**Background**

A builder of pick-and-place machines lifts flat parts out of a nest by two opposite edges. It needs a pneumatic parallel gripper with jaws, delivered complete and ready to bolt on. About 300 units a year are wanted. This is a middle-priced product. The maker is a machine-component firm with its own turning and milling, and regular suppliers of castings, extrusions, mouldings, sheet metal, heat treatment, grinding and coating.

**Goals**

- Take parts 128.5 ± 0.5 mm wide, up to 2 mm thick and 0.3 kg, gripped at the middle of their length, at accelerations up to 20 m/s².
- Touch the part's underside only within 5 mm of the gripped edges.
- At 5 bar, give 42 N closing and 66 N opening at each jaw.
- Move each jaw 5 mm, both together, in at most 0.15 s.
- The machine presses the unit onto the part with up to 50 N. Stop the part within 2 mm of its gripped position before the jaws close.
- Let a worn drive unit be changed on the machine, without removing the mounting or re-teaching the grip.
- Run two million cycles a year, with at least a year between overhauls.

**Constraints**

- Size with jaws open, without tubes: 170 mm across the jaws, 120 mm in the direction of approach, 65 mm high. Mass up to 1.2 kg.
- The part lies at least 70 mm ahead of the machine's bracket. Nothing reaches more than 10 mm below its underside.
- The bracket has four M5 screws in a row at 16 mm pitch and two 4 mm dowels 88 mm apart on the same line. It ends 6 mm above that line.
- Filtered air, up to 7 bar, arrives in two 4 mm tubes. The machine's valve keeps its position if power fails, and a guard encloses the jaws.
- Position sensing is added later with 4 mm round magnetic switches.
- Indoor, dry use.

The designer's answer:

### What the part asks of the jaws

Lifting at 20 m/s² loads the jaws with 0.3 × (9.8 + 20) = 8.9 N. Flat pads, at a cautious friction of 0.1, hold 2 × 42 × 0.1 = 8.4 N, so they can drop the part. I choose notched noses that hold by shape.

Each notch is 2.3 mm wide, and its lower lip reaches 3.6 mm under the part. The open noses stand 130 mm apart, which leaves 0.5 mm a side for a 129 mm part. The notch seats close to 127.2 mm, so a 128 mm part is clamped 0.4 mm a side before the piston stops.

Along the gripped edges only friction holds: 8.4 N against 0.3 × 20 = 6 N.

### Where the stop bar goes

A fixed bar with two lugs, 85 mm apart, stops the part when the unit is pressed down. Ahead of the fingers it would add about 15 mm and make the unit 122 mm long, over the limit. So it lies below the fingers, and L-shaped arms carry the jaws down past it.

The price is leverage. The notches sit 38.8 mm below and 31.9 mm ahead of the finger guides, a 50 mm offset.

The lugs stand 3.4 mm proud of the bar, which leaves 2.35 mm between them and the notch's lower lip. Lugs of 2 mm would leave 3.75 mm, and a part under 1.75 mm thick could settle by more than the 2 mm allowed. Parts wider than about 128.3 mm would also meet the jaws' lead-in slopes before such lugs, and the jaws would take the pressing force. The longer lugs raise that width to 128.3 + 2 × 1.4 = 131.1 mm, beyond any part in the brief.

The noses end 7.2 mm beyond the lip. If they were 1.5 mm longer, they would reach 11.1 mm less the part's thickness below a part on the lugs, too far for parts under about 1.1 mm.

### One piston, two levers

| Drive | At the brief's limits | Verdict |
|---|---|---|
| Two opposed pistons | four moving seals, plus a rack pair to keep the jaws together | more parts |
| One piston, 45° wedge | half the pull, 59 N × 0.74 (friction 0.15) = 44 N | 2 N left for all other friction |
| One piston, two bell cranks | 59 N × 13.25/12 = 65 N | chosen |

The bore is 20 mm and the rod 10 mm. At 5 bar that gives 157 N out and 118 N back. A 16 mm bore with an 8 mm rod gives 75 N back, or 41.6 N a jaw, which fails before any friction.

The piston's outward stroke opens the jaws: 79 × 13.25/12 = 87 N each. Both figures are the lowest in the stroke, since the levers gain force towards either end. A 5.6 mm piston stroke gives 5 mm at each jaw, and one cross pin drives both levers, so the jaws move together.

### Keeping the fingers straight

Closing at 5 bar, 65 N × 50 mm = 3.3 N·m tries to tilt each finger. A guide rod on each jaw slides in a bush about 30 mm outboard of the finger's balls, so bush and finger guide each take up to about 110 N. The bush lies 18.5 mm lower than the balls, so the finger guide also takes a twist of up to about 1.3 N·m.

- **Plain slides** (friction 0.15, bush 0.1) lose at least 28 N and leave 37 N at best, under the target.
- **Balls** leave about 54 N before the seals and levers take their share.

Each finger therefore runs on two rows of four 3 mm balls in hardened gothic-arch raceways. Balls are sorted in 2 µm steps to set the preload. Spring-steel stops at the finger's ends keep the rows in.

At 7 bar a clamped part sees about 94 N, and the couple at bush and balls rises to 155 N. Without help from the rod, the arm's bending stress at its screw holes is 94 × 38.8 / 108 mm³ = 34 MPa. A notch factor of 3 at the holes makes that 102 MPa, a swing of ±51 MPa, against about 95 MPa fatigue strength for 6061-T6.

### Pieces and how they are made

| Pieces | Material | Process | What it asks of the shape |
|---|---|---|---|
| Body | 6063-T6 | extruded, sawn, bored, milled, hard anodised | switch grooves run full length |
| Piston | 6061-T6 | turned, slotted, hard anodised, rod polished | rod and head in one |
| End cap | 6061-T6 | turned, anodised | plain disc |
| Guide block, fingers | 16MnCr5 | milled, case-hardened, ground | raceways open at the ends for the wheel |
| Levers | 16MnCr5 | milled, ball end turned, case-hardened, ground | one shape, turned over for the other side |
| Lever shafts | 100Cr6 | turned, hardened, ground | both ends alike |
| Ball stops | 301 spring strip, 0.6 mm | laser-cut | flat |
| Ball cages | PA6 | moulded | parted at the middle plane |
| Arms, base block, saddle | 6061-T6 | milled, anodised | square faces; both arms alike |
| Tip plates | 42CrMo4 | milled, hardened, zinc-plated | a right and a left |
| Guide rods | hardened shaft steel | cut, tapped, flats milled, ground | plain cylinder |
| Locating plate | C45 | milled, zinc-plated | lugs in one with the bar |

The extrusion comes to about 50 kg a year, so one press run will last several years. The cage tool serves 1,200 cages a year. Neither is costed yet.

Seals, balls, magnet, bumper, circlip, bushes, dowels, screws and speed controllers are bought.

### Air, switches and end stops

Two M5 ports on the left side carry meter-out elbow controllers for 4 mm tube, pointing to the rear. The rear port opens the jaws and the front one closes them. At a throttled 50 mm/s the stroke takes 5.6/50 = 0.11 s.

The piston carries a magnet. Four 4.3 mm grooves in the body, two in each wide face, take the switches below the surface. The thinnest wall under pressure, between a groove and the cap's seat, is about 1.2 mm: 0.7 × 10.5/1.2 = 6 MPa, against about 70 MPa fatigue strength for 6063-T6.

A urethane washer stops the piston when open; its boss meets the end cap when closed.

### Assembly and changing the drive unit

1. The piston goes in from the rear. The levers hook on its pin from the front and are pinned by their shafts.
2. The guide block, with fingers and balls already in it, goes over the lever ends.
3. Cap, circlip and controllers follow. The body is then dowelled and screwed to a T-shaped saddle.
4. The saddle bolts to the base block, which already carries the bushes and the locating plate.
5. Arms, rods and tip plates come last. The rod screws have 3.6 mm holes and are tightened after hand cycling, so that each rod finds its bush.

To change the drive unit, have the machine set down any part, then stop it, shut off and vent the air, pull the tubes, undo the four arm screws, slide the jaws outwards and undo two body screws through notches in the base. Saddle, base and locating plate stay. Dowels set the new body, and a pin sets each arm on its finger.

### Check against the brief

| Target | Result |
|---|---|
| 128.5 ± 0.5 mm wide, 2 mm thick | met: 127.2 to 130 mm, 2.3 mm notch |
| 0.3 kg at 20 m/s² | held by shape vertically; 8.4 N against 6 N along the edges, to be tested |
| Underside touched within 5 mm | met: 3.6 mm |
| 42 N closing, 66 N opening | not shown: 65 and 87 N before friction; to be tested |
| 5 mm a jaw, 0.15 s | travel met; 0.11 s when throttled, to be tested |
| Stopped within 2 mm | met for parts from 0.35 mm thick up: at most 2.35 mm less their thickness, when they settle onto the notch's lower lip. Missed for thinner ones; the buyer must say whether there are any, and they would need tip plates with a narrower notch, which the model doesn't have. A 2 mm part has 2.35 − 2 = 0.35 mm to spare between lugs and lip, which the tolerances from base to tip plate must not use up. General tolerances could take 0.1 + 0.15 = 0.25 mm at locating plate and base alone, so the lugs and the base's front face are held to 0.05 mm each; the fit of a 2 mm part is to be tested |
| Drive unit changed in place | access met; repeatability to be tested |
| A year between overhauls | open until the guide rods' joints are strengthened; then to be tested |
| 170 × 120 × 65 mm | met: 153 × 107 × 57 mm |
| 1.2 kg | met by estimate: 1.0 kg |
| Part 70 mm ahead, 10 mm below it | met: 79 mm ahead, both gripped and on the lugs. The noses reach 9.6 mm less the part's thickness below a part on the lugs, and 7.2 mm below one that rests on the notch's lower lip |
| Bracket | met: four M5 at 16 mm, dowels 88 mm apart; the body clears the screw line by 7.25 mm, against 6 mm |
| 7 bar, 4 mm tubes | wall stress 6 MPa, low; leak test to come |
| 4 mm switches | grooves and magnet provided; switching to be tested |
| Middle price | not costed; pieces, extrusion and cage tool must be priced before release |
| Pressed on with 50 N | met: 50 N / (2 × 50 mm²) = 0.5 MPa on the lugs, whose faces are partly cut away by the screws' counterbores; C45 yields above 300 MPa |
| Indoor, dry use | met: aluminium anodised, outer plates zinc-plated; bare steel keeps in dry air |

Weak spots that stay open:

- Friction margin is thin. I estimate that the rated forces need about 150 of the piston's 157 N and 110 of its 118 N. If the test falls short, the bore must grow.
- The rod runs directly in the anodised body, without a bush, so wear there needs the life test; if it fails, a bush must be added.
- The M3 joint at each guide rod may see 155 N × 15.8 mm = 2.4 N·m at 7 bar. With about 1.6 kN of preload it gapes from 1.6 kN × 0.97 mm = 1.6 N·m, and the screw can tire. It needs a larger screw and a wider seat, which aren't in the model yet. It is the first joint to test.
- The noses are only 7.5 mm long, so a 2 mm part can tilt about 2° in its notches, and a 1 mm part about 10°. The buyer must say how much the nest allows.
- Closed jaws stand 0.85 mm from the locating plate and can pinch. The grip is lost if the air is vented. The guard covers the first, the valve only a power failure. For loss of supply, the buyer must say whether a check valve can go ahead of the machine's valve.

design.py (build123d, millimetres) builds the pieces and their assembly, and ends with product, the parts list, where each made piece names the folder of its shop programs. Its other words: bodies: what moves as one, the first standing still; joins: how the copies of a body hold; joints: a tree, each at 0 in the pose drawn; flexible: thin and springy; stops: copies that meet at the end of a range; loops: pins that close a linkage; couples: gears, screws, belts and cables; order: each copy with the way it comes from, and how far; show: about six seconds of the product at work; along: threaded on before the wire is fixed; planet: wheels on a carrier; part_of: the larger machine; yearly: how many are made in a year; spec: the ratings, loads, sizes and flows of such a product; drives: what moves each axis; tools: tool points with their payload; tolerances: datums, sizes and fits that matter, by piece. Part 1 of 2:

FILE: design.py
"""Pneumatic parallel gripper, 20 mm bore, with edge-gripping jaws, guide rods and a locating plate.

x is finger travel, y runs along the piston to the rear, z is up. y = 0 is the body's front face.
"""
import math
from collections import namedtuple

from build123d import *


# ---------------------------------------------------------------- standard sizes
Thread = namedtuple("Thread", "d pitch core clear")  # ISO metric coarse: tap drill and clearance hole
M2, M3, M4, M5 = Thread(2, 0.4, 1.6, 2.2), Thread(3, 0.5, 2.5, 3.4), Thread(4, 0.7, 3.3, 4.5), Thread(5, 0.8, 4.2, 5.5)
Tap = namedtuple("Tap", "thread deep drilled")  # a blind thread: its depth, and the depth of the full drill
DRILL_POINT = 140
MOUTH = 0.3  # lead-in at threads and fitting holes
EDGE = 0.3  # broken edges
DOWEL_D, DOWEL_L = 3, 8  # ISO 8734; of each pair, one stands in a round hole and the other in a slot
DOWEL_IN, DOWEL_REAMED = 4.5, 4.9  # pressed in and reamed so deep
DOWEL_PRESS, DOWEL_SLIP = 2.97, 3.03  # holes in the piece that keeps the pin, and in the one that comes off
REAM_STOCK, REAM_ROOM = 0.2, 0.6  # a dowel hole is drilled so much smaller and deeper
SLOT_PLAY, SLOT_DEEP = 1, 4  # a dowel's slot takes up the error of the pitch
M5_HEAD_ROOM = 10  # counterbore for ISO 4762 M5
M3_WASHER, M4_WASHER = (5.6, 1.0), (7, 1.2)  # DIN 7980: outside diameter, section

# ---------------------------------------------------------------- body
BODY_W, BODY_T, BODY_L = 42, 28, 50.5
BEVEL_ACROSS, BEVEL_DOWN = 1.5, 2.5
BODY_CORNERS = [(sx * x, sz * z) for sx, sz in ((1, 1), (-1, 1), (-1, -1), (1, -1))
                for x, z in [(BODY_W / 2, BODY_T / 2 - BEVEL_DOWN), (BODY_W / 2 - BEVEL_ACROSS, BODY_T / 2)][::sx * sz]]
SWITCH_X, SWITCH_D, SWITCH_DEEP, SWITCH_MOUTH = 7, 4.3, 4.2, 3.3  # 4 mm round reed switches slide in and lie under the face
FILM = 0.03  # the turned diameters are cut so much larger, and hard anodising brings them to size
BORE, BORE_FLOOR, BORE_LEAD = 20, 24.5, 1.1  # a 15 degree cone leads the piston's seal in
BAY_D, BAY_Y = 20.6, 40.8  # the head port opens into this bay, which the piston's seal passes without touching
ROD_BORE = 10
SEAT_D, SEAT_Y, SEAT_MOUTH, SEAT_CONE = 21, 43.5, 0.5, 0.35  # the cap's seat, also the centring recess
CLIP_GROOVE_D, CLIP_GROOVE_W, CLIP_EDGE, CLIP_T = 22, 1.1, 1.5, 1  # DIN 472 21 x 1
ROD_SEAL_L, ROD_GROOVE_D, ROD_GROOVE_W, ROD_GROOVE_Y = 2.8, 14, 3.2, 20.5  # pneumatic U-cup 10 x 14 x 2.8
RECESS_L, RECESS_W, RECESS_DEEP, RECESS_R, RECESS_MOUTH = 38, 4.2, 13.8, 1.6, 0.5  # room for the levers
PIVOT_X, PIVOT_Y, PIVOT_D = 13.25, 7.25, 4
LOCK_Z, LOCK_L = -7, 4  # set screws of the lever shafts
FACE_HOLE_X, FACE_HOLE_Y, FACE_TAP_DEEP = 15, 21.5, 10  # M5 from both faces
SIDE_HOLE_Y, SIDE_HOLE_Z, SIDE_TAP = 15.5, 8, Tap(M5, 7, 8.5)
REAR_HOLE_X, REAR_TAP = 16, Tap(M5, 10, 11.5)
PORTS = [(42, 7), (28, -7)]  # y, z: head chamber (opens), rod chamber (closes); M5 x 0.8
PORT_TAP, PASSAGE_D, PASSAGE_DEEP = Tap(M5, 5, 6.5), 2, 15.2
GUIDE_SCREW_X, GUIDE_SCREW_Z, GUIDE_TAP = 18.25, 10, Tap(M3, 7, 8.5)
GUIDE_DOWEL_Z = 10
BODY_DOWEL_X, BODY_DOWEL_Y = 16, 36  # hole and slot in the underside set the gripper square on its saddle
LABEL_W, LABEL_L, LABEL_T, LABEL_Y = 8.5, 26, 0.1, 23.3

# ---------------------------------------------------------------- guide block and fingers
GUIDE_L, GUIDE_H, GUIDE_T = 50, 27, 11.5
CHANNEL_W, WEB_T = 11.8, 3.2
GUIDE_LINE_Y, GUIDE_LINE_W, GUIDE_LINE_DEEP = -5.5, 1, 0.4  # fine groove along the outside
GUIDE_SINK_D, GUIDE_SINK_DEEP = 6, 3.2  # ISO 4762 M3
WINDOW_L, WINDOW_W = 11.5, 6  # the levers pass through the web
BALL_D, BALLS_IN_ROW, BALL_PITCH, RACE_Y = 3, 4, 3.7, -6.5  # each finger gets the sort of balls that gives 2 to 4 um of preload
RACE_R, CONTACT_ANGLE = 1.6, 45  # gothic arch raceways: each ball bears at four points
RACE_MOUTH = 0.4  # leads the balls in
RELIEF_W, RELIEF_DEEP = 0.6, 0.2  # at the arch's crown, for grease and for the wheel's tip
INSIDE_R = 0.5  # corners of the hardened pieces
CAGE_L, CAGE_W, CAGE_T, CAGE_R = 15.6, 5, 0.6, 0.8
CAGE_RIB_W, CAGE_RIB_H, CAGE_POCKET_D = 1.4, 1.3, 3.1  # the rib closes to 2.8 over each ball, which snaps in
FINGER_T, POST_W, POST_ROOT_R, FINGER_TIP_Y = 10, 8, 1.3, -35
FINGER_BACK_Y, FINGER_FRONT_Y = -3.5, -14.2  # the sliding base
FINGER_IN, FINGER_OUT = 8.3, 10.9  # the base, each way from the post's gripping face
FINGER_EDGE = 0.4
STOP_ROOM, STOP_ROOM_Y = 2.3, -11.2  # step for the inner ball stop and its screw
STOP_T, STOP_W, STOP_H, STOP_R, STOP_TAP = 0.6, 4.8, 9.2, 0.8, Tap(M2, 3.2, 3.9)  # hard spring strip, which pushes a preloaded row of balls back when it has crept
SOCKET_D, SOCKET_DEEP = 5, 4.5
JAW_Y, JAW_PITCH = -25, 9  # two M4 threads in each finger
JAW_PIN_D, JAW_PIN_PRESS, JAW_PIN_SLIP = 2.5, 2.48, 2.53  # a thinner dowel between the threads sets the arm along the finger
GAP_SHUT, GAP_SHOWN, FINGER_STROKE = 17, 25.6, 5
RACE_Z = (FINGER_T + CHANNEL_W) / 4  # the balls' centres
ARCH_Y, ARCH_Z = [(RACE_R - BALL_D / 2) * part(math.radians(CONTACT_ANGLE)) for part in (math.sin, math.cos)]  # a flank's centre, beyond the ball's
SOCKET_X = PIVOT_X - (GAP_SHUT + FINGER_STROKE) / 2  # straight in front of the pivot at half stroke

# ---------------------------------------------------------------- levers and shafts
LEVER_T, HUB_R, LEVER_OUT = 4, 4, 12  # the shorter outer arm gains a tenth in force; its ball end works between the raceways
FORK_W, FORK_TIP, FORK_R, NOTCH_W, NOTCH_AT, NOTCH_MOUTH = 6.8, 15.2, 1, 3.04, 12.9, 0.5
LAP_AT, LAP_PLAY = 9.2, 0.15  # the forks overlap, with more room between them than the recess lets them wander
SHOULDER_AT, SHOULDER_W, NECK_D, LEVER_BALL_D = 8.2, 5.4, 3.4, 4.97
LEVER_END = LEVER_OUT + 2.3  # a small flat on the ball
SHAFT_D, SHAFT_L, SHAFT_WAIST_D, SHAFT_WAIST_W = 3.97, 26.4, 3.4, 3.15  # waists for the set screw, either way round


def lever_angle(gap):
    """The levers' angle from half stroke at a finger gap; opening is positive."""
    return math.degrees(math.asin((gap / 2 + SOCKET_X - PIVOT_X) / LEVER_OUT))


def pin_y(gap):
    """Where the rod's cross pin stands at a finger gap."""
    return PIVOT_Y - PIVOT_X * math.tan(math.radians(lever_angle(gap)))


GAP_OPEN = GAP_SHUT + 2 * FINGER_STROKE

# ---------------------------------------------------------------- piston and cap, measured from the cross pin
PISTON_D, ROD_D, ROD_NOSE, ROD_LEAD = 19.9, 9.93, 3.2, 0.6  # hard anodising adds 0.025 to each diameter
ROD_SLOT_W, ROD_SLOT_TO, ROD_SLOT_MOUTH = 4.2, 4.8, 0.5
ROD_END_D, ROD_END_TO, ROD_CONE = 9, 5.2, 1.7  # the slotted end passes inside the seal's lip, and a 15 degree cone opens it
BUMPER_D, BUMPER_BORE, BUMPER_T = 15, 9.6, 1
MAGNET_D, MAGNET_BORE, MAGNET_T = 18.5, 14.5, 3
LANDS = (1.2, 1.4, 1.5)  # before the magnet, between magnet and seal, behind the seal
PISTON_SEAL_W, PISTON_GROOVE_D, PISTON_GROOVE_W = 2.24, 14, 2.5  # pneumatic piston seal 20 x 14 x 2.24
BOSS_D = 12  # meets the cap and keeps the head port open
BOSS_SLOT_DEEP = 1.5  # a blade in this slot holds the rod's slot in line with the recess while the levers go in
PISTON_FRONT = BORE_FLOOR + BUMPER_T - pin_y(GAP_OPEN)
MAGNET_AT = PISTON_FRONT + LANDS[0]
PISTON_GROOVE_AT = MAGNET_AT + MAGNET_T + LANDS[1]
PISTON_BACK = PISTON_GROOVE_AT + PISTON_GROOVE_W + LANDS[2]
PISTON_END = SEAT_Y - pin_y(GAP_SHUT)
CAP_D, CAP_T, CAP_EDGE = 20.94, BODY_L - CLIP_EDGE - CLIP_T - SEAT_Y, 0.2  # it bears on the circlip, and gives into the cone to let that in
CAP_SEAL, CAP_GROOVE_D, CAP_GROOVE_W = (18, 1.5), 18.6, 2  # O-ring 18 x 1.5

# ---------------------------------------------------------------- base block, saddle and locating plate
BASE_W, BASE_H, SLAB_T = 96, 30, 13.5
BASE_FRONT_Y, CHEEK_FRONT_Y, BASE_REAR_Y, CHEEK_GAP = -20, -14, 26.5, 56
BASE_WINDOW_W, BASE_WINDOW_Y, BASE_WINDOW_R = 29, (-13, 12), 4.5
ROD_Y, ROD_Z = -7, 24
BUSH_D, BUSH_L, BUSH_RELIEF_D = 8, 10, 6.8  # wrapped bush 6 x 8 x 10 in H7
SADDLE_TAP, PLATE_TAP = Tap(M5, 9.5, 11), Tap(M5, 6.4, 7.6)  # the plate's threads end short of the window
ACCESS_W = 12  # notches through which the body's screws are reached
BASE_DOWEL_X = 44  # for the saddle behind and the locating plate in front
SADDLE_T, SADDLE_BAR, TONGUE_W, TONGUE_Y, TONGUE_R = 14.5, 15, 42, 13.5, 3.2  # the tongue under the body
SADDLE_GAP = 0.5  # over the slab, so that the dowels alone set its height
SADDLE_SCREW_X, SADDLE_SINK = 35, 7
HOST_HOLES, HOST_PITCH, HOST_TAP = 4, 16, Tap(M5, 9, 10.5)  # for the host's bracket, which ends below the gripper's body
HOST_PIN_X, HOST_PIN_D, HOST_PIN_DEEP = 44, 4, 5  # hole 4 H7 and slot for the bracket's two ISO 8734 dowels
PLATE_W, PLATE_T = 114.5, 13.8
PLATE_SCREW_X, PLATE_SCREW_Z, PLATE_SINK = (15.2, 35.4), 4.5, 5
LUG_X, LUG_W, LUG_H, LUG_OUT, LUG_BEVEL = 42.5, 8, 8, 3.4, 0.5  # the lugs end level with the notches' upper flanks, 0.05 short, so that thin work settles little
SADDLE_FOOT = SLAB_T + SADDLE_GAP
AXIS_Z, SADDLE_Z = SADDLE_FOOT + SADDLE_T + BODY_T / 2, SADDLE_FOOT + SADDLE_T / 2

# ---------------------------------------------------------------- jaw arms, tip plates and guide rods
ARM_L, ARM_H, ARM_W, ARM_T, ARM_BEVEL = 43.6, 30, 19.5, 10, 2
ARM_TOP = 6.5  # above the finger's middle
KEY_DEEP, KEY_PLAY = 1, 0.1  # finger in arm, and arm in tip plate
ARM_TAP = Tap(M4, 9.5, 11)
TIP_T, TIP_H, TIP_L, TIP_BEVEL, TIP_EDGE = 8, 30, 33.5, 1, 0.3
TIP_RELIEF_D = 3  # in the corners of the pocket, whose end bears on the arm and sets the notch
ROD_SCREW_HOLE = 3.6  # the rod finds its bush before its screw is tightened
NOSE_L, NOSE_H, NOSE_STEP, NOSE_BEVEL = 12, 7.5, 1.9, 1.5  # the tips stay within 10 of the work's underside, even on the lugs
GRIP_LEAD, GRIP_W, GRIP_DEEP, GRIP_BEVEL = 2.5, 2.3, 5.5, 1  # the notch that takes the work's edge
WORK_W = 128.5  # the work's width: from 127.2 to 130 it passes the open noses and is clamped before the piston stops
SLIT_W = 1.3
GUIDE_ROD_D, GUIDE_ROD_L, GUIDE_ROD_TAP = 5.95, 30, Tap(M3, 6, 7.5)
FLATS_AF, FLATS_AT, FLATS_L = 5, 2.4, 8
ARM_X = GAP_SHOWN / 2 + POST_W - KEY_DEEP  # the arm's inner face
TIP_X = ARM_X + ARM_L - KEY_DEEP  # the tip plate's inner face
TIP_Y = JAW_Y - ARM_W / 2  # its front face
LEG_Z = ARM_TOP - ARM_H + ARM_T / 2  # the arm's leg, from the finger's middle

# ---------------------------------------------------------------- speed controller, out from the port's face
GASKET_D, GASKET_T = 7.8, 0.8
STUD_L, STEM_D, STEM_WAIST_D, STEM_WAIST = 3.5, 7, 5, (3, 10)
ELBOW_D, ELBOW_FOOT_D, ELBOW_FOOT, ELBOW_TOP = 9.8, 8.8, 1.8, 12.8
HEX_AF, HEX_TOP, GLAND_D, GLAND_TOP = 8, 15.8, 4.6, 16.5
SOCKET_Z, SOCKET_NECK_D, SOCKET_FROM, SOCKET_TO, TUBE_D = 8.3, 6.4, 5.6, 15.6, 4
SLEEVE_D, SLEEVE_STEM_D, SLEEVE_T, SLEEVE_TO = 8.6, 5.6, 1, 18.2
NUT_D, NUT_T, NUT_RIBS = 7.9, 2.8, 24
KNOB_D, KNOB_FROM, KNOB_TO, KNOB_RIBS = 5, 19.7, 23.6, 12
AIRWAY_D, CROSS_HOLE_D, NEEDLE_SEAT, NEEDLE_D, CHECK_AT, CHECK_L = 1.8, 1.5, 6.6, 1.6, 4.9, 1.9
CHECK_SQUEEZE = 0.15
BARB_D, BARB_AT, BARB_L = 6.6, 3, 1  # keeps the sleeve in its socket
ELBOW_TURN = (0, -8)  # each elbow, about its stem

DOWN = (Align.CENTER, Align.CENTER, Align.MAX)
UP = (Align.CENTER, Align.CENTER, Align.MIN)
X, Y, Z = Vector(1, 0, 0), Vector(0, 1, 0), Vector(0, 0, 1)
SIDES = (1, -1)


# ================================================================ features
def on(normal, *points):
    """Places on a face that looks along normal."""
    return Locations(*[Plane(point, z_dir=normal).location for point in points])


def point_length(d):
    return d / 2 / math.tan(math.radians(DRILL_POINT / 2))


def bore(d, deep, mouth=0):
    """A flat-bottomed or through hole at the current places, with its lead-in."""
    Cylinder(d / 2, deep, align=DOWN, mode=Mode.SUBTRACT)
    if mouth:
        Cone(d / 2, d / 2 + mouth, mouth, align=DOWN, mode=Mode.SUBTRACT)


def blind_hole(d, deep, mouth=0):
    """A hole that ends in the drill's point."""
    bore(d, deep, mouth)
    with Locations((0, 0, -deep)):
        Cone(0, d / 2, point_length(d), align=DOWN, mode=Mode.SUBTRACT)


def tapped_hole(tap, mouth=MOUTH):
    bore(tap.thread.d, tap.deep, mouth)
    blind_hole(tap.thread.core, tap.drilled)


def dowel_hole(d, reamed=DOWEL_REAMED):
    """Reamed for the dowel, with the drill's room for air and chips below."""
    bore(d, reamed, MOUTH)
    blind_hole(round(d, 1) - REAM_STOCK, reamed + REAM_ROOM)


def slot_outline(width):
    with BuildSketch() as outline:
        SlotOverall(width + SLOT_PLAY, width)
    return outline.sketch


def hole_and_slot(normal, first, second, d=DOWEL_SLIP, reamed=DOWEL_REAMED, deep=SLOT_DEEP):
    """For two dowels of another piece: a round hole, and a slot that points at it."""
    with on(normal, first):
        dowel_hole(d, reamed)
    face = Plane(second, Vector(second) - Vector(first), normal)
    extrude(face * slot_outline(d), amount=-deep, mode=Mode.SUBTRACT)
    extrude(face.offset(-MOUTH) * slot_outline(d), amount=MOUTH, taper=-45, mode=Mode.SUBTRACT)


def half_section(points):
    """The half section of a round piece, as (radius, height)."""
    with BuildSketch(Plane.XZ) as section:
        Polygon(*points, align=None)
    return section.sketch


def switch_grooves():
    with BuildSketch() as grooves:
        with GridLocations(2 * SWITCH_X, BODY_T - 2 * SWITCH_DEEP + SWITCH_D, 2, 2):
            Circle(SWITCH_D / 2)
        with GridLocations(2 * SWITCH_X, BODY_T, 2, 2):
            Rectangle(SWITCH_MOUTH, 2 * SWITCH_DEEP - SWITCH_D)
    return grooves.sketch


def race_section(outward):
    """Both raceways, as (y, z). Their crowns point away from the middle in the guide (1) and towards it in a finger (-1)."""
    with BuildSketch() as section:
        for flank, mode in zip(SIDES, (Mode.ADD, Mode.INTERSECT)):
            with BuildSketch(mode=mode):
                with Locations(*[(RACE_Y - flank * ARCH_Y, side * (RACE_Z - outward * ARCH_Z)) for side in SIDES]):
                    Circle(RACE_R)
        with Locations(*[(RACE_Y, side * (RACE_Z + outward * BALL_D / 2)) for side in SIDES]):
            Rectangle(RELIEF_W, 2 * RELIEF_DEEP)
    return section.sketch


def raceways(outward, *ends):
    """Cuts both raceways right through, with a lead-in for the balls at these ends."""
    extrude(Plane.YZ * race_section(outward), amount=GUIDE_L, both=True, mode=Mode.SUBTRACT)
    for x in ends:
        with on(math.copysign(1, x) * X, *[(x, RACE_Y, side * RACE_Z) for side in SIDES]):
            Cone(0, BALL_D / 2 + RACE_MOUTH, BALL_D / 2 + RACE_MOUTH, align=DOWN, mode=Mode.SUBTRACT)


# ================================================================ the gripper's pieces; the piston's axis is y
def bore_outline():
    """The cap's seat, the bay, the cylinder and the mouth of the rod's bearing before anodising, as (radius, y)."""
    seat, wall, rod = [(d + FILM) / 2 for d in (SEAT_D, BORE, ROD_BORE)]
    return [(seat + SEAT_MOUTH, BODY_L), (seat, BODY_L - SEAT_MOUTH), (seat, SEAT_Y), (BAY_D / 2, SEAT_Y - SEAT_CONE), (BAY_D / 2, BAY_Y),
            (wall, BAY_Y - BORE_LEAD), (wall, BORE_FLOOR), (rod + MOUTH, BORE_FLOOR), (rod, BORE_FLOOR - MOUTH)]


GUIDE_DOWELS = [(0, 0, side * GUIDE_DOWEL_Z) for side in SIDES]
BODY_DOWELS = [(side * BODY_DOWEL_X, BODY_DOWEL_Y, -BODY_T / 2) for side in SIDES]


def make_body():
    clip_y = BODY_L - CLIP_EDGE
    with BuildPart() as body:
        with BuildSketch(Plane.XZ):
            Polygon(*BODY_CORNERS, align=None)
        extrude(amount=-BODY_L)
        chamfer(body.edges().group_by(Axis.Y)[0], EDGE)
        extrude(Plane.XZ * switch_grooves(), amount=-BODY_L, mode=Mode.SUBTRACT)
        # the levers' recess, from the front
        with BuildSketch(Plane.XZ):
            RectangleRounded(RECESS_L, RECESS_W, RECESS_R)
        extrude(amount=-RECESS_DEEP, mode=Mode.SUBTRACT)
        chamfer(body.faces().sort_by(Axis.Y)[0].inner_wires().edges(), RECESS_MOUTH)
        # cylinder bore, the cap's seat and the rod's bearing, from the rear
        with BuildSketch():
            Polygon((0, BODY_L), *bore_outline(), ((ROD_BORE + FILM) / 2, 0), (0, 0), align=None)
        revolve(axis=Axis.Y, mode=Mode.SUBTRACT)
        with on(Y, (0, clip_y, 0)):
            bore(CLIP_GROOVE_D + FILM, CLIP_GROOVE_W)
        with on(Y, (0, ROD_GROOVE_Y + ROD_GROOVE_W / 2, 0)):
            bore(ROD_GROOVE_D + FILM, ROD_GROOVE_W)
        # front: guide screws, dowels and set screws
        with on(-Y, *[(sx * GUIDE_SCREW_X, 0, sz * GUIDE_SCREW_Z) for sx in SIDES for sz in SIDES]):
            tapped_hole(GUIDE_TAP, 0.2)
        with on(-Y, *GUIDE_DOWELS):
            dowel_hole(DOWEL_PRESS)
        with on(-Y, *[(side * PIVOT_X, 0, LOCK_Z) for side in SIDES]):
            bore(M3.d, PIVOT_Y, 0.2)
        # wide faces: lever shafts and mounting threads
        for face in SIDES:
            with on(face * Z, *[(side * PIVOT_X, PIVOT_Y, face * BODY_T / 2) for side in SIDES]):
                bore(PIVOT_D, BODY_T / 2, 0.15)
            with on(face * Z, *[(side * FACE_HOLE_X, FACE_HOLE_Y, face * BODY_T / 2) for side in SIDES]):
                bore(M5.d, FACE_TAP_DEEP, MOUTH)
                bore(M5.core, BODY_T / 2)
        hole_and_slot(-Z, *BODY_DOWELS)
        # narrow sides and rear: mounting threads
        for face in SIDES:
            with on(face * X, *[(face * BODY_W / 2, SIDE_HOLE_Y, side * SIDE_HOLE_Z) for side in SIDES]):
                tapped_hole(SIDE_TAP)
        with on(Y, *[(side * REAR_HOLE_X, BODY_L, 0) for side in SIDES]):
            tapped_hole(REAR_TAP)
        # M5 air ports and their passages into the bore
        with on(-X, *[(-BODY_W / 2, y, z) for y, z in PORTS]):
            tapped_hole(PORT_TAP, 0.2)
            bore(PASSAGE_D, PASSAGE_DEEP)
    return body.part


def piston_outline():
    """Rod, head and boss without the two grooves, as (radius, distance behind the cross pin)."""
    end, rod, head, edge = ROD_END_D / 2, ROD_D / 2, PISTON_D / 2, 0.2
    return [(end - ROD_LEAD, -ROD_NOSE), (end, -ROD_NOSE + 2 * ROD_LEAD), (end, ROD_END_TO), (rod, ROD_END_TO + ROD_CONE),
            (rod, PISTON_FRONT), (MAGNET_D / 2 - edge, PISTON_FRONT),
            (MAGNET_D / 2, PISTON_FRONT + edge), (MAGNET_D / 2, MAGNET_AT + MAGNET_T), (head - edge, MAGNET_AT + MAGNET_T),
            (head, MAGNET_AT + MAGNET_T + edge), (head, PISTON_BACK - edge), (head - edge, PISTON_BACK), (BOSS_D / 2, PISTON_BACK),
            (BOSS_D / 2, PISTON_END - MOUTH), (BOSS_D / 2 - MOUTH, PISTON_END)]


def make_piston():
    """Piston and rod in one, along z; the cross pin lies on y."""
    with BuildPart() as piston:
        revolve(half_section([(0, -ROD_NOSE), *piston_outline(), (0, PISTON_END)]), Axis.Z)
        with BuildSketch(Plane.XZ):
            for root, at, width in ((MAGNET_BORE, MAGNET_AT, MAGNET_T), (PISTON_GROOVE_D, PISTON_GROOVE_AT, PISTON_GROOVE_W)):
                with Locations((root / 2, at)):
                    Rectangle(BORE, width, align=(Align.MIN, Align.MIN))
        revolve(axis=Axis.Z, mode=Mode.SUBTRACT)
        with Locations((0, 0, ROD_SLOT_TO)):
            Box(BORE, ROD_SLOT_W, ROD_SLOT_TO + ROD_NOSE, align=DOWN, mode=Mode.SUBTRACT)
        with BuildSketch(Plane.YZ):
            with Locations((0, -ROD_NOSE)):
                RegularPolygon(ROD_SLOT_W / 2 + ROD_SLOT_MOUTH, 4)
            with Locations((0, PISTON_END)):
                Rectangle(ROD_SLOT_W, 2 * BOSS_SLOT_DEEP)
        extrude(amount=BORE, both=True, mode=Mode.SUBTRACT)
        with on(Y, (0, ROD_D / 2, 0)):
            bore(DOWEL_PRESS, ROD_D)
    return piston.part


def make_end_cap():
    with BuildPart() as cap:
        Cylinder(CAP_D / 2, CAP_T, align=UP)
        chamfer(cap.edges().filter_by(GeomType.CIRCLE), CAP_EDGE)
        with BuildSketch(Plane.XZ):
            with Locations((CAP_GROOVE_D / 2, CAP_T / 2)):
                Rectangle(CAP_D, CAP_GROOVE_W, align=(Align.MIN, Align.CENTER))
        revolve(axis=Axis.Z, mode=Mode.SUBTRACT)
    return cap.part


def lever_outline(stud=0):
    """The lever in plan, the fork towards -x; stud is the length left square for the ball end to be turned from."""
    with BuildSketch() as plan:
        Polygon((0, FORK_W / 2), (-FORK_TIP, FORK_W / 2), (-FORK_TIP, -FORK_W / 2), (-FORK_W / 2, -FORK_W / 2), (-SHOULDER_W / 2, -SHOULDER_AT),
                (SHOULDER_W / 2, -SHOULDER_AT), (FORK_W / 2, 0), align=None)
        fillet(plan.vertices().group_by(Axis.X)[0], FORK_R)
        fillet(plan.vertices().sort_by_distance((-FORK_W / 2, -FORK_W / 2, 0))[0], 3)
        Circle(HUB_R)
        if stud:
            with Locations((0, -SHOULDER_AT)):
                Rectangle(SHOULDER_W, stud, align=(Align.CENTER, Align.MAX))
    return plan.sketch


def make_lever():
    """Bell crank about z: a half-lapped fork for the cross pin, and a ball with two flats for the finger."""
    with BuildPart() as lever:
        extrude(lever_outline(), amount=LEVER_T / 2, both=True)
        with on(Y, (0, -SHOULDER_AT, 0)):
            Cylinder(NECK_D / 2, LEVER_OUT - SHOULDER_AT, align=DOWN)
        with Locations((0, -LEVER_OUT, 0)):
            Sphere(LEVER_BALL_D / 2, rotation=(90, 0, 0))
        Box(4 * FORK_TIP, 2 * LEVER_END, LEVER_T, mode=Mode.INTERSECT)
        with Locations((-LAP_AT, 0, -LAP_PLAY)):
            Box(FORK_TIP, 2 * FORK_W, LEVER_T, align=(Align.MAX, Align.CENTER, Align.MIN), mode=Mode.SUBTRACT)
        with BuildSketch():
            SlotCenterPoint((-FORK_TIP, 0), (-NOTCH_AT, 0), NOTCH_W)
            with Locations((-FORK_TIP, 0)):
                RegularPolygon(NOTCH_W / 2 + NOTCH_MOUTH, 4)
        extrude(amount=LEVER_T, both=True, mode=Mode.SUBTRACT)
        for face in SIDES:
            with on(face * Z, (0, 0, face * LEVER_T / 2)):
                bore(PIVOT_D, LEVER_T, MOUTH)
    return lever.part


def make_lever_shaft():
    with BuildPart() as shaft:
        Cylinder(SHAFT_D / 2, SHAFT_L)
        chamfer(shaft.edges().filter_by(GeomType.CIRCLE), MOUTH)
        with BuildSketch(Plane.XZ):
            with Locations(*[(SHAFT_WAIST_D / 2, side * LOCK_Z) for side in SIDES]):
                Rectangle(SHAFT_D, SHAFT_WAIST_W, align=(Align.MIN, Align.CENTER))
        revolve(axis=Axis.Z, mode=Mode.SUBTRACT)
    return shaft.part


def make_guide_block():
    with BuildPart() as guide:
        Box(GUIDE_L, GUIDE_T, GUIDE_H, align=(Align.CENTER, Align.MAX, Align.CENTER))
        with Locations((0, -WEB_T, 0)):
            Box(GUIDE_L, GUIDE_T, CHANNEL_W, align=(Align.CENTER, Align.MAX, Align.CENTER), mode=Mode.SUBTRACT)
        fillet(guide.edges().filter_by(Axis.X).filter_by_position(Axis.Y, -WEB_T - 0.1, -WEB_T + 0.1), INSIDE_R)
        raceways(1, -GUIDE_L / 2, GUIDE_L / 2)
        with Locations(*[(0, GUIDE_LINE_Y, side * GUIDE_H / 2) for side in SIDES]):
            Box(GUIDE_L, GUIDE_LINE_W, 2 * GUIDE_LINE_DEEP, mode=Mode.SUBTRACT)
        with BuildSketch(Plane.XZ):
            with GridLocations(2 * PIVOT_X, 0, 2, 1):
                SlotOverall(WINDOW_L, WINDOW_W)
        extrude(amount=WEB_T, mode=Mode.SUBTRACT)
        with on(-Y, *[(sx * GUIDE_SCREW_X, -GUIDE_T, sz * GUIDE_SCREW_Z) for sx in SIDES for sz in SIDES]):
            CounterBoreHole(M3.clear / 2, GUIDE_SINK_D / 2, GUIDE_SINK_DEEP, GUIDE_T)
        hole_and_slot(Y, *GUIDE_DOWELS)
    return guide.part


def finger_outline(root_r=POST_ROOT_R):
    """The finger in plan; x = 0 is its gripping face."""
    with BuildSketch() as plan:
        Polygon((0, FINGER_TIP_Y), (POST_W, FINGER_TIP_Y), (POST_W, FINGER_FRONT_Y), (FINGER_OUT, FINGER_FRONT_Y), (FINGER_OUT, FINGER_BACK_Y),
                (-FINGER_IN, FINGER_BACK_Y), (-FINGER_IN, FINGER_FRONT_Y), (0, FINGER_FRONT_Y), align=None)
        step = plan.vertices().filter_by_position(Axis.Y, FINGER_FRONT_Y, FINGER_FRONT_Y)
        if root_r:
            fillet(step.filter_by_position(Axis.X, 0, POST_W), root_r)
        fillet(plan.vertices().group_by(Axis.Y)[0] + [step.sort_by(Axis.X)[0]], FINGER_EDGE)
    return plan.sketch


def make_finger():
    with BuildPart() as finger:
        extrude(finger_outline(), amount=FINGER_T / 2, both=True)
        with BuildSketch():
            with Locations((STOP_ROOM - FINGER_IN, STOP_ROOM_Y)):
                RectangleRounded(2 * STOP_ROOM, GUIDE_T, INSIDE_R, align=(Align.MAX, Align.MIN))
        extrude(amount=FINGER_T, both=True, mode=Mode.SUBTRACT)
        raceways(-1, FINGER_OUT)
        with on(Y, (SOCKET_X, FINGER_BACK_Y, 0)):
            bore(SOCKET_D, SOCKET_DEEP, MOUTH)
        floor = finger.faces().sort_by_distance((SOCKET_X, FINGER_BACK_Y - SOCKET_DEEP, 0))[0]
        fillet(floor.edges(), INSIDE_R)
        for face, x in ((1, FINGER_OUT), (-1, STOP_ROOM - FINGER_IN)):
            with on(face * X, (x, RACE_Y, 0)):
                tapped_hole(STOP_TAP, 0.1)
        for face, x in ((1, POST_W), (-1, 0)):
            with on(face * X, *[(x, JAW_Y + side * JAW_PITCH / 2, 0) for side in SIDES]):
                bore(M4.d, POST_W, 0.2)
        with on(X, (POST_W, JAW_Y, 0)):
            dowel_hole(JAW_PIN_SLIP)
    return finger.part


def make_ball_stop():
    with BuildPart() as stop:
        with BuildSketch():
            RectangleRounded(STOP_H, STOP_W, STOP_R)
            Circle(M2.clear / 2, mode=Mode.SUBTRACT)
        extrude(amount=STOP_T)
    return stop.part


CAGE_POCKETS = [(k - (BALLS_IN_ROW - 1) / 2) * BALL_PITCH for k in range(BALLS_IN_ROW)]


def make_ball_cage():
    """A band that runs in the gap between guide and finger, and a rib inside the raceways whose cups keep the balls."""
    with BuildPart() as cage:
        with BuildSketch():
            RectangleRounded(CAGE_L, CAGE_W, CAGE_R)
        extrude(amount=CAGE_T / 2, both=True)
        Box(CAGE_L, CAGE_RIB_W, CAGE_RIB_H)
        with Locations(*[(x, 0, 0) for x in CAGE_POCKETS]):
            Sphere(CAGE_POCKET_D / 2, rotation=(0, 0, 90), mode=Mode.SUBTRACT)
    return cage.part


# ================================================================ the tooling's pieces
def make_jaw_arm():
    """x = 0 is its inner face, z = 0 the finger's middle. Both sides take the same piece."""
    low = ARM_TOP - ARM_H
    with BuildPart() as arm:
        with BuildSketch(Plane.XZ):
            Polygon((0, low), (ARM_L, low), (ARM_L, low + ARM_T), (ARM_T, low + ARM_T), (ARM_T, ARM_TOP), (0, ARM_TOP), align=None)
        extrude(amount=ARM_W / 2, both=True)
        chamfer(arm.edges().filter_by(Axis.Z).group_by(Axis.X)[0].sort_by(Axis.Y)[0], ARM_BEVEL)
        chamfer(arm.edges().group_by(Axis.Z)[-1] + arm.edges().group_by(Axis.Z)[0], EDGE)
        Box(2 * KEY_DEEP, ARM_W, FINGER_T + KEY_PLAY, mode=Mode.SUBTRACT)
        with on(-X, (KEY_DEEP, 0, 0)):
            dowel_hole(JAW_PIN_PRESS)
        with on(X, *[(ARM_T, side * JAW_PITCH / 2, 0) for side in SIDES]):
            bore(M4.clear, ARM_T)
        with on(X, *[(ARM_L, side * JAW_PITCH / 2, LEG_Z) for side in SIDES]):
            tapped_hole(ARM_TAP)
    return arm.part


def tip_plan():
    """The right tip plate from above; x = 0 is its inner face, y = 0 its front."""
    notch_end = GRIP_LEAD + GRIP_W
    return [(0, TIP_L), (0, 0), (GRIP_LEAD, -GRIP_LEAD), (GRIP_DEEP, -GRIP_LEAD), (GRIP_DEEP, -notch_end), (NOSE_STEP + GRIP_BEVEL, -notch_end),
            (NOSE_STEP, -notch_end - GRIP_BEVEL), (NOSE_STEP, -NOSE_L), (TIP_T - NOSE_BEVEL, -NOSE_L), (TIP_T, NOSE_BEVEL - NOSE_L),
            (TIP_T, TIP_L - TIP_BEVEL), (TIP_T - TIP_BEVEL, TIP_L)]


TIP_SCREWS = [(ARM_W / 2 + side * JAW_PITCH / 2, AXIS_Z + LEG_Z) for side in SIDES]  # y, z on the plate
TIP_ROD_SCREW = (ROD_Y - TIP_Y, ROD_Z)
TIP_RELIEFS = [(ARM_W, AXIS_Z + LEG_Z + side * (ARM_T + KEY_PLAY - TIP_RELIEF_D) / 2) for side in SIDES]


def make_right_tip_plate():
    with BuildPart() as plate:
        with BuildSketch():
            Polygon(*tip_plan(), align=None)
        extrude(amount=TIP_H)
        with BuildSketch(Plane.XZ):
            with Locations((0, TIP_H), (TIP_T, TIP_H)):
                RegularPolygon(TIP_EDGE, 4)
        extrude(amount=-TIP_L, mode=Mode.SUBTRACT)
        with BuildSketch(Plane.YZ):
            with Locations((0, TIP_H), (TIP_L, TIP_H)):
                RegularPolygon(TIP_EDGE, 4)
        extrude(amount=TIP_T, mode=Mode.SUBTRACT)
        with Locations((0, 0, NOSE_H)):
            Box(TIP_T, NOSE_L, TIP_H, align=(Align.MIN, Align.MAX, Align.MIN), mode=Mode.SUBTRACT)
        with Locations((0, -GRIP_LEAD - GRIP_W, NOSE_H / 2)):
            Box(TIP_T, NOSE_L, SLIT_W, align=(Align.MIN, Align.MAX, Align.CENTER), mode=Mode.SUBTRACT)
        with BuildSketch(Plane.YZ):
            with Locations((0, AXIS_Z + LEG_Z)):
                Rectangle(2 * ARM_W, ARM_T + KEY_PLAY)
            with Locations(*TIP_RELIEFS):
                Circle(TIP_RELIEF_D / 2)
        extrude(amount=KEY_DEEP, mode=Mode.SUBTRACT)
        with on(X, *[(TIP_T, y, z) for y, z in TIP_SCREWS]):
            bore(M4.clear, TIP_T)
        with on(X, (TIP_T, *TIP_ROD_SCREW)):
            bore(ROD_SCREW_HOLE, TIP_T)
    return plate.part


def make_left_tip_plate():
    right = make_right_tip_plate()
    with BuildPart() as plate:
        add(right)
        mirror(about=Plane.YZ, mode=Mode.REPLACE)
    return plate.part


def make_guide_rod():
    """z = 0 is the tapped end, which bears on the tip plate."""
    with BuildPart() as rod:
        Cylinder(GUIDE_ROD_D / 2, GUIDE_ROD_L, align=DOWN)
        chamfer(rod.edges().filter_by(GeomType.CIRCLE), MOUTH)
        with Locations(*[(0, side * (FLATS_AF + GUIDE_ROD_D) / 2, -FLATS_AT) for side in SIDES]):
            Box(GUIDE_ROD_D, GUIDE_ROD_D, FLATS_L, align=DOWN, mode=Mode.SUBTRACT)
        tapped_hole(GUIDE_ROD_TAP, 0.2)
    return rod.part


PLATE_SCREWS = [side * x for x in PLATE_SCREW_X for side in SIDES]
FRONT_DOWELS = [(side * BASE_DOWEL_X, BASE_FRONT_Y, SLAB_T / 2) for side in SIDES]
REAR_DOWELS = [(side * BASE_DOWEL_X, BASE_REAR_Y, SADDLE_Z) for side in SIDES]


def make_base_block():
    with BuildPart() as base:
        with Locations((0, BASE_REAR_Y, 0)):
            Box(BASE_W, BASE_REAR_Y - BASE_FRONT_Y, SLAB_T, align=(Align.CENTER, Align.MAX, Align.MIN))
            Box(BASE_W, BASE_REAR_Y - CHEEK_FRONT_Y, BASE_H, align=(Align.CENTER, Align.MAX, Align.MIN))
        with Locations((0, 0, SLAB_T)):
            Box(CHEEK_GAP, BASE_W, BASE_H, align=UP, mode=Mode.SUBTRACT)
        chamfer(base.edges().group_by(Axis.Z)[-1], EDGE)
        with BuildSketch():
            with Locations((0, sum(BASE_WINDOW_Y) / 2)):
                RectangleRounded(BASE_WINDOW_W, BASE_WINDOW_Y[1] - BASE_WINDOW_Y[0], BASE_WINDOW_R)
            for side in SIDES:
                SlotCenterPoint((side * FACE_HOLE_X, BASE_REAR_Y), (side * FACE_HOLE_X, FACE_HOLE_Y), ACCESS_W)
        extrude(amount=SLAB_T, mode=Mode.SUBTRACT)
        for face in SIDES:
            with on(face * X, (face * BASE_W / 2, ROD_Y, ROD_Z)):
                bore(BUSH_D, BUSH_L, 0.4)
                bore(BUSH_RELIEF_D, (BASE_W - CHEEK_GAP) / 2)
        with on(-Y, *[(x, BASE_FRONT_Y, PLATE_SCREW_Z) for x in PLATE_SCREWS]):
            tapped_hole(PLATE_TAP)
        with on(Y, *[(side * SADDLE_SCREW_X, BASE_REAR_Y, SADDLE_Z) for side in SIDES]):
            tapped_hole(SADDLE_TAP)
        for face, dowels in ((-Y, FRONT_DOWELS), (Y, REAR_DOWELS)):
            with on(face, *dowels):
                dowel_hole(DOWEL_PRESS)
    return base.part


def saddle_outline():
    with BuildSketch() as plan:
        with Locations((0, BASE_REAR_Y + SADDLE_BAR)):
            Rectangle(BASE_W, SADDLE_BAR, align=(Align.CENTER, Align.MAX))
            Rectangle(TONGUE_W, BASE_REAR_Y + SADDLE_BAR - TONGUE_Y, align=(Align.CENTER, Align.MAX))
        fillet(plan.vertices().filter_by_position(Axis.X, -TONGUE_W / 2, TONGUE_W / 2).filter_by_position(Axis.Y, TONGUE_Y, BASE_REAR_Y), TONGUE_R)
    return plan.sketch


HOST_X = [(k - (HOST_HOLES - 1) / 2) * HOST_PITCH for k in range(HOST_HOLES)]
HOST_PINS = [(side * HOST_PIN_X, BASE_REAR_Y + SADDLE_BAR, SADDLE_T / 2) for side in SIDES]
SADDLE_DOWELS = [(x, y, SADDLE_T / 2) for x, y, z in REAR_DOWELS]
SEAT_DOWELS = [(x, y, SADDLE_T) for x, y, z in BODY_DOWELS]


def make_saddle():
    """T-shaped mounting plate: the gripper sits on its tongue, the base block hangs on its bar. z = 0 is its underside."""
    rear = BASE_REAR_Y + SADDLE_BAR
    with BuildPart() as saddle:
        extrude(saddle_outline(), amount=SADDLE_T)
        with on(-Z, *[(side * FACE_HOLE_X, FACE_HOLE_Y, 0) for side in SIDES]):
            CounterBoreHole(M5.clear / 2, M5_HEAD_ROOM / 2, SADDLE_SINK, SADDLE_T)
        with on(Y, *[(side * SADDLE_SCREW_X, rear, SADDLE_T / 2) for side in SIDES]):
            CounterBoreHole(M5.clear / 2, M5_HEAD_ROOM / 2, SADDLE_SINK, SADDLE_BAR)
        with on(Y, *[(x, rear, SADDLE_T / 2) for x in HOST_X]):
            tapped_hole(HOST_TAP)
        hole_and_slot(Y, *HOST_PINS, HOST_PIN_D, HOST_PIN_DEEP, HOST_PIN_DEEP)
        hole_and_slot(-Y, *SADDLE_DOWELS)
        with on(Z, *SEAT_DOWELS):
            dowel_hole(DOWEL_PRESS)
    return saddle.part


PLATE_DOWELS = [(x, 0, z) for x, y, z in FRONT_DOWELS]


def make_locating_plate():
    """y = 0 is the face that bears on the base block."""
    with BuildPart() as plate:
        Box(PLATE_W, PLATE_T, SLAB_T, align=(Align.CENTER, Align.MAX, Align.MIN))
        chamfer(plate.edges().group_by(Axis.Y)[0].sort_by(Axis.Z)[-1], EDGE)
        with Locations(*[(side * LUG_X, -PLATE_T, 0) for side in SIDES]):
            Box(LUG_W, LUG_OUT, LUG_H, align=(Align.CENTER, Align.MAX, Align.MIN))
        chamfer(plate.edges().group_by(Axis.Y)[0].group_by(Axis.Z)[-1], LUG_BEVEL)
        with on(-Y, *[(x, -PLATE_T - LUG_OUT, PLATE_SCREW_Z) for x in PLATE_SCREWS]):
            CounterBoreHole(M5.clear / 2, M5_HEAD_ROOM / 2, LUG_OUT + PLATE_SINK, LUG_OUT + PLATE_T)
        hole_and_slot(Y, *PLATE_DOWELS)
    return plate.part


# ================================================================ bought parts
def make_cap_screw(thread, length):
    """ISO 4762."""
    head, key = {3: (5.5, 2.5), 4: (7, 3), 5: (8.5, 4)}[thread.d]
    with BuildPart() as screw:
        Cylinder(head / 2, thread.d, align=UP)
        fillet(screw.edges().sort_by(Axis.Z)[-1], thread.d / 8)
        Cylinder(thread.d / 2, length, align=DOWN)
        chamfer(screw.edges().sort_by(Axis.Z)[0], 0.12 * thread.d)
        with BuildSketch(Plane.XY.offset(thread.d)):
            RegularPolygon(key / 2, 6, major_radius=False)
        extrude(amount=-0.55 * thread.d, mode=Mode.SUBTRACT)
    return screw.part


def make_stop_screw():
    """ISO 7045 M2 x 3."""
    with BuildPart() as screw:
        Cylinder(2, 1.6, align=UP)
        fillet(screw.edges().sort_by(Axis.Z)[-1], 0.85)
        Cylinder(M2.d / 2, 3, align=DOWN)
        with Locations((0, 0, 1.6)):
            Box(2, 0.5, 1, align=DOWN, mode=Mode.SUBTRACT)
            Box(0.5, 2, 1, align=DOWN, mode=Mode.SUBTRACT)
    return screw.part


def make_set_screw():
    """ISO 4026 M3 x 4."""
    with BuildPart() as screw:
        Cylinder(M3.d / 2, LOCK_L, align=DOWN)
        chamfer(screw.edges().sort_by(Axis.Z)[0], 0.36)
        with BuildSketch():
            RegularPolygon(0.75, 6, major_radius=False)
        extrude(amount=-1.6, mode=Mode.SUBTRACT)
    return screw.part


def make_spring_washer(outside, section):
    """DIN 7980, pressed flat."""
    with BuildPart() as washer:
        Cylinder(outside / 2, section, align=UP)
        Cylinder(outside / 2 - section, 3 * section, mode=Mode.SUBTRACT)
        with Locations(Location((outside / 2, 0, section / 2), (30, 0, 0))):
            Box(outside / 2, 0.12 * section + 0.1, 4 * section, mode=Mode.SUBTRACT)
    return washer.part


def make_dowel(d=DOWEL_D):
    """ISO 8734; the end with the lead lies on z = 0."""
    lead = d / 6
    with BuildPart() as pin:
        with Locations((0, 0, lead)):
            Cylinder(d / 2, DOWEL_L - lead, align=UP)
        fillet(pin.edges().sort_by(Axis.Z)[-1], 0.08 * d)
        Cone(d / 2 - lead * math.tan(math.radians(15)), d / 2, lead, align=UP)
    return pin.part


def make_ball():
    with BuildPart() as ball:
        Sphere(BALL_D / 2)
    return ball.part


def make_o_ring(inside, cord):
    with BuildPart() as ring:
        Torus((inside + cord) / 2, cord / 2)
    return ring.part


def make_piston_seal():
    """Slim double-acting seal, drawn as sold: a wide foot, a thin waist that gives, and a narrow round lip."""
    root, lip, half = PISTON_GROOVE_D / 2 - 0.05, BORE / 2 + 0.17, PISTON_SEAL_W / 2
    side = [(root, half - 0.5), (root + 0.5, half), (root + 1, half), (root + 1.6, 0.45), (lip - 0.45, 0.45)]
    with BuildPart() as seal:
        with BuildSketch(Plane.XZ):
            Polygon(*[(r, -z) for r, z in side], *side[::-1], align=None)
            with Locations((lip - 0.45, 0)):
                Circle(0.45)
        revolve(axis=Axis.Z)
    return seal.part


def make_rod_seal():
    """U-cup, drawn as sold; its heel lies on z = 0 and its lips face the pressure."""
    inner, outer, lip = ROD_BORE / 2, ROD_GROOVE_D / 2, 0.25
    with BuildPart() as seal:
        revolve(half_section([(inner + 0.1, 0), (outer - 0.1, 0), (outer - 0.1, 1.2), (outer + lip, ROD_SEAL_L - 0.4), (outer - 0.3, ROD_SEAL_L), (outer - 0.8, 1.3),
                              (inner + 0.8, 1.3), (inner + 0.3, ROD_SEAL_L), (inner - lip, ROD_SEAL_L - 0.4), (inner + 0.1, 1.2)]), Axis.Z)
    return seal.part


def make_ring(outside, inside, thick):
    with BuildPart() as ring:
        Cylinder(outside / 2, thick, align=UP)
        Cylinder(inside / 2, thick, align=UP, mode=Mode.SUBTRACT)
    return ring.part


def make_magnet():
    """Split, so that it springs into its groove."""
    with BuildPart() as magnet:
        add(make_ring(MAGNET_D, MAGNET_BORE, MAGNET_T))
        Box(MAGNET_D, 0.5, MAGNET_T, align=(Align.MIN, Align.CENTER, Align.MIN), mode=Mode.SUBTRACT)
    return magnet.part


def make_bush():
    """Steel-backed bronze bush 6 x 8 x 10; the end with the lead lies on z = 0."""
    # drawn as pressed in, without the oversize that it is sold with
    with BuildPart() as bush:
        revolve(half_section([(3, 0), (BUSH_D / 2 - 0.2, 0), (BUSH_D / 2, 0.6), (BUSH_D / 2, BUSH_L), (3.2, BUSH_L), (3, BUSH_L - 0.3)]), Axis.Z)
    return bush.part


def make_circlip():
    """DIN 472 21 x 1, sprung into its groove."""
    outer, lug, width, eye, gap = (CLIP_GROOVE_D + FILM) / 2, 4.2, 2.4, 2, 5.2
    reach, across = outer - lug + eye, gap / 2 + eye
    turn = math.asin(across / reach)
    with BuildPart() as ring:
        with BuildSketch() as flat:
            Circle(outer + width)
            with Locations((0, -0.2 * width)):
                Circle(outer - 0.8 * width, mode=Mode.SUBTRACT)
            with Locations(Location((0, 0, 0), (0, 0, math.degrees(turn)))):
                with Locations((-gap / 4, -outer)):
                    Rectangle(2 * eye + gap / 2, 2 * lug)
            mirror(about=Plane.YZ)
            Circle(outer, mode=Mode.INTERSECT)
            Rectangle(gap, 2 * outer, align=(Align.CENTER, Align.MAX), mode=Mode.SUBTRACT)
            fillet(flat.vertices(), 0.2 * width)
            with Locations(*[(side * across, -reach * math.cos(turn)) for side in SIDES]):
                Circle(eye / 2, mode=Mode.SUBTRACT)
        extrude(amount=CLIP_T)
    return ring.part


def make_label():
    with BuildPart() as label:
        with BuildSketch():
            RectangleRounded(LABEL_W, LABEL_L, 0.8)
        extrude(amount=LABEL_T)
    return label.part


def make_controller_stem():
    """M5 stud, needle seat and hexagon. The lower cross hole lies under the check seal, the upper one past the needle."""
    low, high = STEM_WAIST
    with BuildPart() as stem:
        with BuildSketch(Plane.XY.offset(ELBOW_TOP)):
            RegularPolygon(HEX_AF / 2, 6, major_radius=False)
        extrude(amount=HEX_TOP - ELBOW_TOP)
        revolve(half_section([(0, ELBOW_TOP), (HEX_AF, ELBOW_TOP), (HEX_AF / 2 + 1, HEX_TOP - 0.9), (HEX_AF / 2 - 0.2, HEX_TOP), (0, HEX_TOP)]), Axis.Z, mode=Mode.INTERSECT)
        revolve(half_section([(AIRWAY_D / 2, -STUD_L), (M5.d / 2 - 0.5, -STUD_L), (M5.d / 2, 0.5 - STUD_L), (M5.d / 2, GASKET_T), (GASKET_D / 2, GASKET_T),
                              (GASKET_D / 2, ELBOW_FOOT), (STEM_D / 2, ELBOW_FOOT), (STEM_D / 2, low), (STEM_WAIST_D / 2, low), (STEM_WAIST_D / 2, high),
                              (STEM_D / 2, high), (STEM_D / 2, ELBOW_TOP), (GLAND_D / 2, ELBOW_TOP), (GLAND_D / 2, GLAND_TOP), (AIRWAY_D / 2, GLAND_TOP)]), Axis.Z)
        with on(Z, (0, 0, GLAND_TOP)):
            bore(M3.d, GLAND_TOP - NEEDLE_SEAT)
        with on(Y, (0, STEM_D / 2, (low + CHECK_AT) / 2), (0, STEM_D / 2, SOCKET_Z)):
            bore(CROSS_HOLE_D, STEM_D)
    return stem.part

def make_controller_elbow():
    """It swivels on the stem; the push-in socket for 4 mm tube points along y."""
    # without its O-rings and its gripping collet
    r = ELBOW_D / 2
    with BuildPart() as elbow:
        revolve(half_section([(0, GASKET_T), (ELBOW_FOOT_D / 2, GASKET_T), (ELBOW_FOOT_D / 2, ELBOW_FOOT), (r, ELBOW_FOOT + 0.2), (r, ELBOW_TOP - 0.3),
                              (r - 0.3, ELBOW_TOP), (0, ELBOW_TOP)]), Axis.Z)
        with BuildSketch(Plane.XY.offset(SOCKET_Z)):
            Polygon((0, 0), (SOCKET_NECK_D / 2, 0), (SOCKET_NECK_D / 2, r - 0.4), (r, SOCKET_FROM), (r, SOCKET_TO - 0.4), (r - 0.4, SOCKET_TO), (0, SOCKET_TO), align=None)
        revolve(axis=Axis((0, 0, SOCKET_Z), Y))
        with on(Z, (0, 0, ELBOW_TOP)):
            bore(STEM_D, ELBOW_TOP)
        with on(Z, (0, 0, ELBOW_FOOT)):
            bore(GASKET_D, ELBOW_FOOT)
        with on(Y, (0, SOCKET_TO, SOCKET_Z)):
            bore(SLEEVE_STEM_D, BARB_AT)
            bore(TUBE_D, SOCKET_TO - SOCKET_FROM)
            bore(2.5, SOCKET_TO)
        with on(Y, (0, SOCKET_TO - BARB_AT, SOCKET_Z)):
            bore(BARB_D, 2 * BARB_L)
    return elbow.part


def make_controller_sleeve():
    """Release sleeve of the push-in socket."""
    with BuildPart() as sleeve:
        with on(Y, (0, SLEEVE_TO, SOCKET_Z)):
            Cylinder(SLEEVE_D / 2, SLEEVE_T, align=DOWN)
            Cylinder(SLEEVE_STEM_D / 2, SLEEVE_TO - SOCKET_TO + BARB_AT, align=DOWN)
        with on(Y, (0, SOCKET_TO - BARB_AT, SOCKET_Z)):
            Cylinder(BARB_D / 2, BARB_L, align=DOWN)
        with on(Y, (0, SLEEVE_TO, SOCKET_Z)):
            bore(TUBE_D, SLEEVE_TO, MOUTH)
    return sleeve.part


def make_controller_check_seal():
    """Its lip lets supply air pass to the port, and shuts against the exhaust."""
    root, wall, top = STEM_WAIST_D / 2, STEM_D / 2 + CHECK_SQUEEZE, CHECK_AT + CHECK_L
    with BuildPart() as seal:
        revolve(half_section([(root, CHECK_AT), (root + 0.35, CHECK_AT), (root + 0.4, top - 0.8), (wall - 0.3, CHECK_AT), (wall, CHECK_AT), (wall, CHECK_AT + 0.4),
                              (wall - 0.3, top), (root, top)]), Axis.Z)
    return seal.part


def make_controller_needle():
    """Needle with its ribbed knob, set well open."""
    shank = STEM_WAIST[1]
    with BuildPart() as needle:
        with BuildSketch(Plane.XY.offset(KNOB_FROM)):
            Circle(KNOB_D / 2)
        extrude(amount=KNOB_TO - KNOB_FROM)
        chamfer(needle.edges().filter_by(GeomType.CIRCLE), 0.35)
        with BuildSketch(Plane.XY.offset(KNOB_TO)):
            with PolarLocations(KNOB_D / 2 + 0.05, KNOB_RIBS):
                Circle(0.33)
        extrude(amount=KNOB_FROM - KNOB_TO + 1, mode=Mode.SUBTRACT)
        revolve(half_section([(0, NEEDLE_SEAT + 1), (0.3, NEEDLE_SEAT + 1), (NEEDLE_D / 2, shank - 0.5), (M3.d / 2, shank), (M3.d / 2, KNOB_FROM), (0, KNOB_FROM)]), Axis.Z)
    return needle.part


def make_controller_lock_nut():
    with BuildPart() as nut:
        with Locations((0, 0, GLAND_TOP)):
            Cylinder(NUT_D / 2, NUT_T, align=UP)
        chamfer(nut.edges().filter_by(GeomType.CIRCLE), 0.45)
        with BuildSketch(Plane.XY.offset(GLAND_TOP)):
            Circle(M3.d / 2)
            with PolarLocations(NUT_D / 2 + 0.05, NUT_RIBS):
                RegularPolygon(0.4, 4)
        extrude(amount=NUT_T, mode=Mode.SUBTRACT)
    return nut.part


def facing(point, way, turn=0):
    """A place whose z points along way."""
    return Plane(point, z_dir=way).location * Rot(0, 0, turn)


PIN_Y, ANGLE, POST_X = pin_y(GAP_SHOWN), lever_angle(GAP_SHOWN), GAP_SHOWN / 2
RACE_ENDS = (POST_X - FINGER_IN + STOP_ROOM, POST_X + FINGER_OUT)
ROW_X = sum(RACE_ENDS) / 2 - (GAP_SHOWN - GAP_SHUT - FINGER_STROKE) / 4  # the balls roll half as far as their finger
ROWS = [(side * ROW_X, RACE_Y, AXIS_Z + level * RACE_Z) for side in SIDES for level in SIDES]
STOP_SEATS = [(side * x, side * way) for side in SIDES for x, way in zip(RACE_ENDS, (-1, 1))]  # x, and the way it faces
ARM_SEATS = [(side * (ARM_X + ARM_T), JAW_Y + k * JAW_PITCH / 2, AXIS_Z) for side in SIDES for k in SIDES]
TIP_SEATS = [(side * (TIP_X + TIP_T), TIP_Y + y, z) for side in SIDES for y, z in TIP_SCREWS]
ROD_SEATS = [(side * (TIP_X + TIP_T), ROD_Y, ROD_Z) for side in SIDES]

if __name__ == "__main__":
    gripper = Pos(0, 0, AXIS_Z)
    halves = [gripper, gripper * Rot(0, 180, 0)]  # right, left
    rod = gripper * Pos(0, PIN_Y, 0) * Rot(-90, 0, 0)
    cap = gripper * Pos(0, SEAT_Y, 0) * Rot(-90, 0, 0)
    ports = [gripper * Pos(-BODY_W / 2, y, z) * Rot(0, -90, 0) for y, z in PORTS]
    elbows = [port * Rot(0, 0, -turn) for port, turn in zip(ports, ELBOW_TURN)]
    outward = lambda seat, turn=0: facing(seat, math.copysign(1, seat[0]) * X, turn)
    m3_screw, m4_screw, m5_screw, plate_screw = make_cap_screw(M3, 14), make_cap_screw(M4, 16), make_cap_screw(M5, 16), make_cap_screw(M5, 14)
    m3_washer, m4_washer = make_spring_washer(*M3_WASHER), make_spring_washer(*M4_WASHER)
    lever, shaft, finger, stop, arm, guide_rod = make_lever(), make_lever_shaft(), make_finger(), make_ball_stop(), make_jaw_arm(), make_guide_rod()
    dowel, ball, cage, bush, set_screw, stop_screw = make_dowel(), make_ball(), make_ball_cage(), make_bush(), make_set_screw(), make_stop_screw()
    stem, elbow, sleeve, check = make_controller_stem(), make_controller_elbow(), make_controller_sleeve(), make_controller_check_seal()
    needle, lock_nut, gasket = make_controller_needle(), make_controller_lock_nut(), make_ring(GASKET_D, M5.d, GASKET_T)
    jaw_pin = make_dowel(JAW_PIN_D)
    assembly = Compound(children=[
        Location((0, 0, 0)) * make_base_block(),  # Base block-1
        Location((0, 0, SADDLE_FOOT)) * make_saddle(),  # Saddle-1
        Location((0, BASE_FRONT_Y, 0)) * make_locating_plate(),  # Locating plate-1
        gripper * make_body(),  # Body-1
        gripper * make_guide_block(),  # Guide block-1
        cap * make_end_cap(),  # End cap-1
        rod * make_piston(),  # Piston-1
        *[half * Pos(PIVOT_X, PIVOT_Y, 0) * Rot(0, 0, ANGLE) * lever for half in halves],  # Lever
        *[gripper * Pos(side * PIVOT_X, PIVOT_Y, 0) * shaft for side in SIDES],  # Lever shaft
        *[half * Pos(POST_X, 0, 0) * finger for half in halves],  # Finger
        *[Pos(x, RACE_Y, AXIS_Z) * Rot(0, way * 90, 0) * stop for x, way in STOP_SEATS],  # Ball stop
        *[Pos(side * ARM_X, JAW_Y, AXIS_Z) * Rot(0, 0, 90 - side * 90) * arm for side in SIDES],  # Jaw arm
        Location((TIP_X, TIP_Y, 0)) * make_right_tip_plate(),  # Right tip plate-1
        Location((-TIP_X, TIP_Y, 0)) * make_left_tip_plate(),  # Left tip plate-1
        *[Pos(side * TIP_X, ROD_Y, ROD_Z) * Rot(turn, 0, 0) * Rot(0, side * 90, 0) * guide_rod for side, turn in zip(SIDES, (35, 75))],  # Guide rod
        *[facing((side * (BASE_W / 2 - BUSH_L), ROD_Y, ROD_Z), side * X) * bush for side in SIDES],  # Rod bush
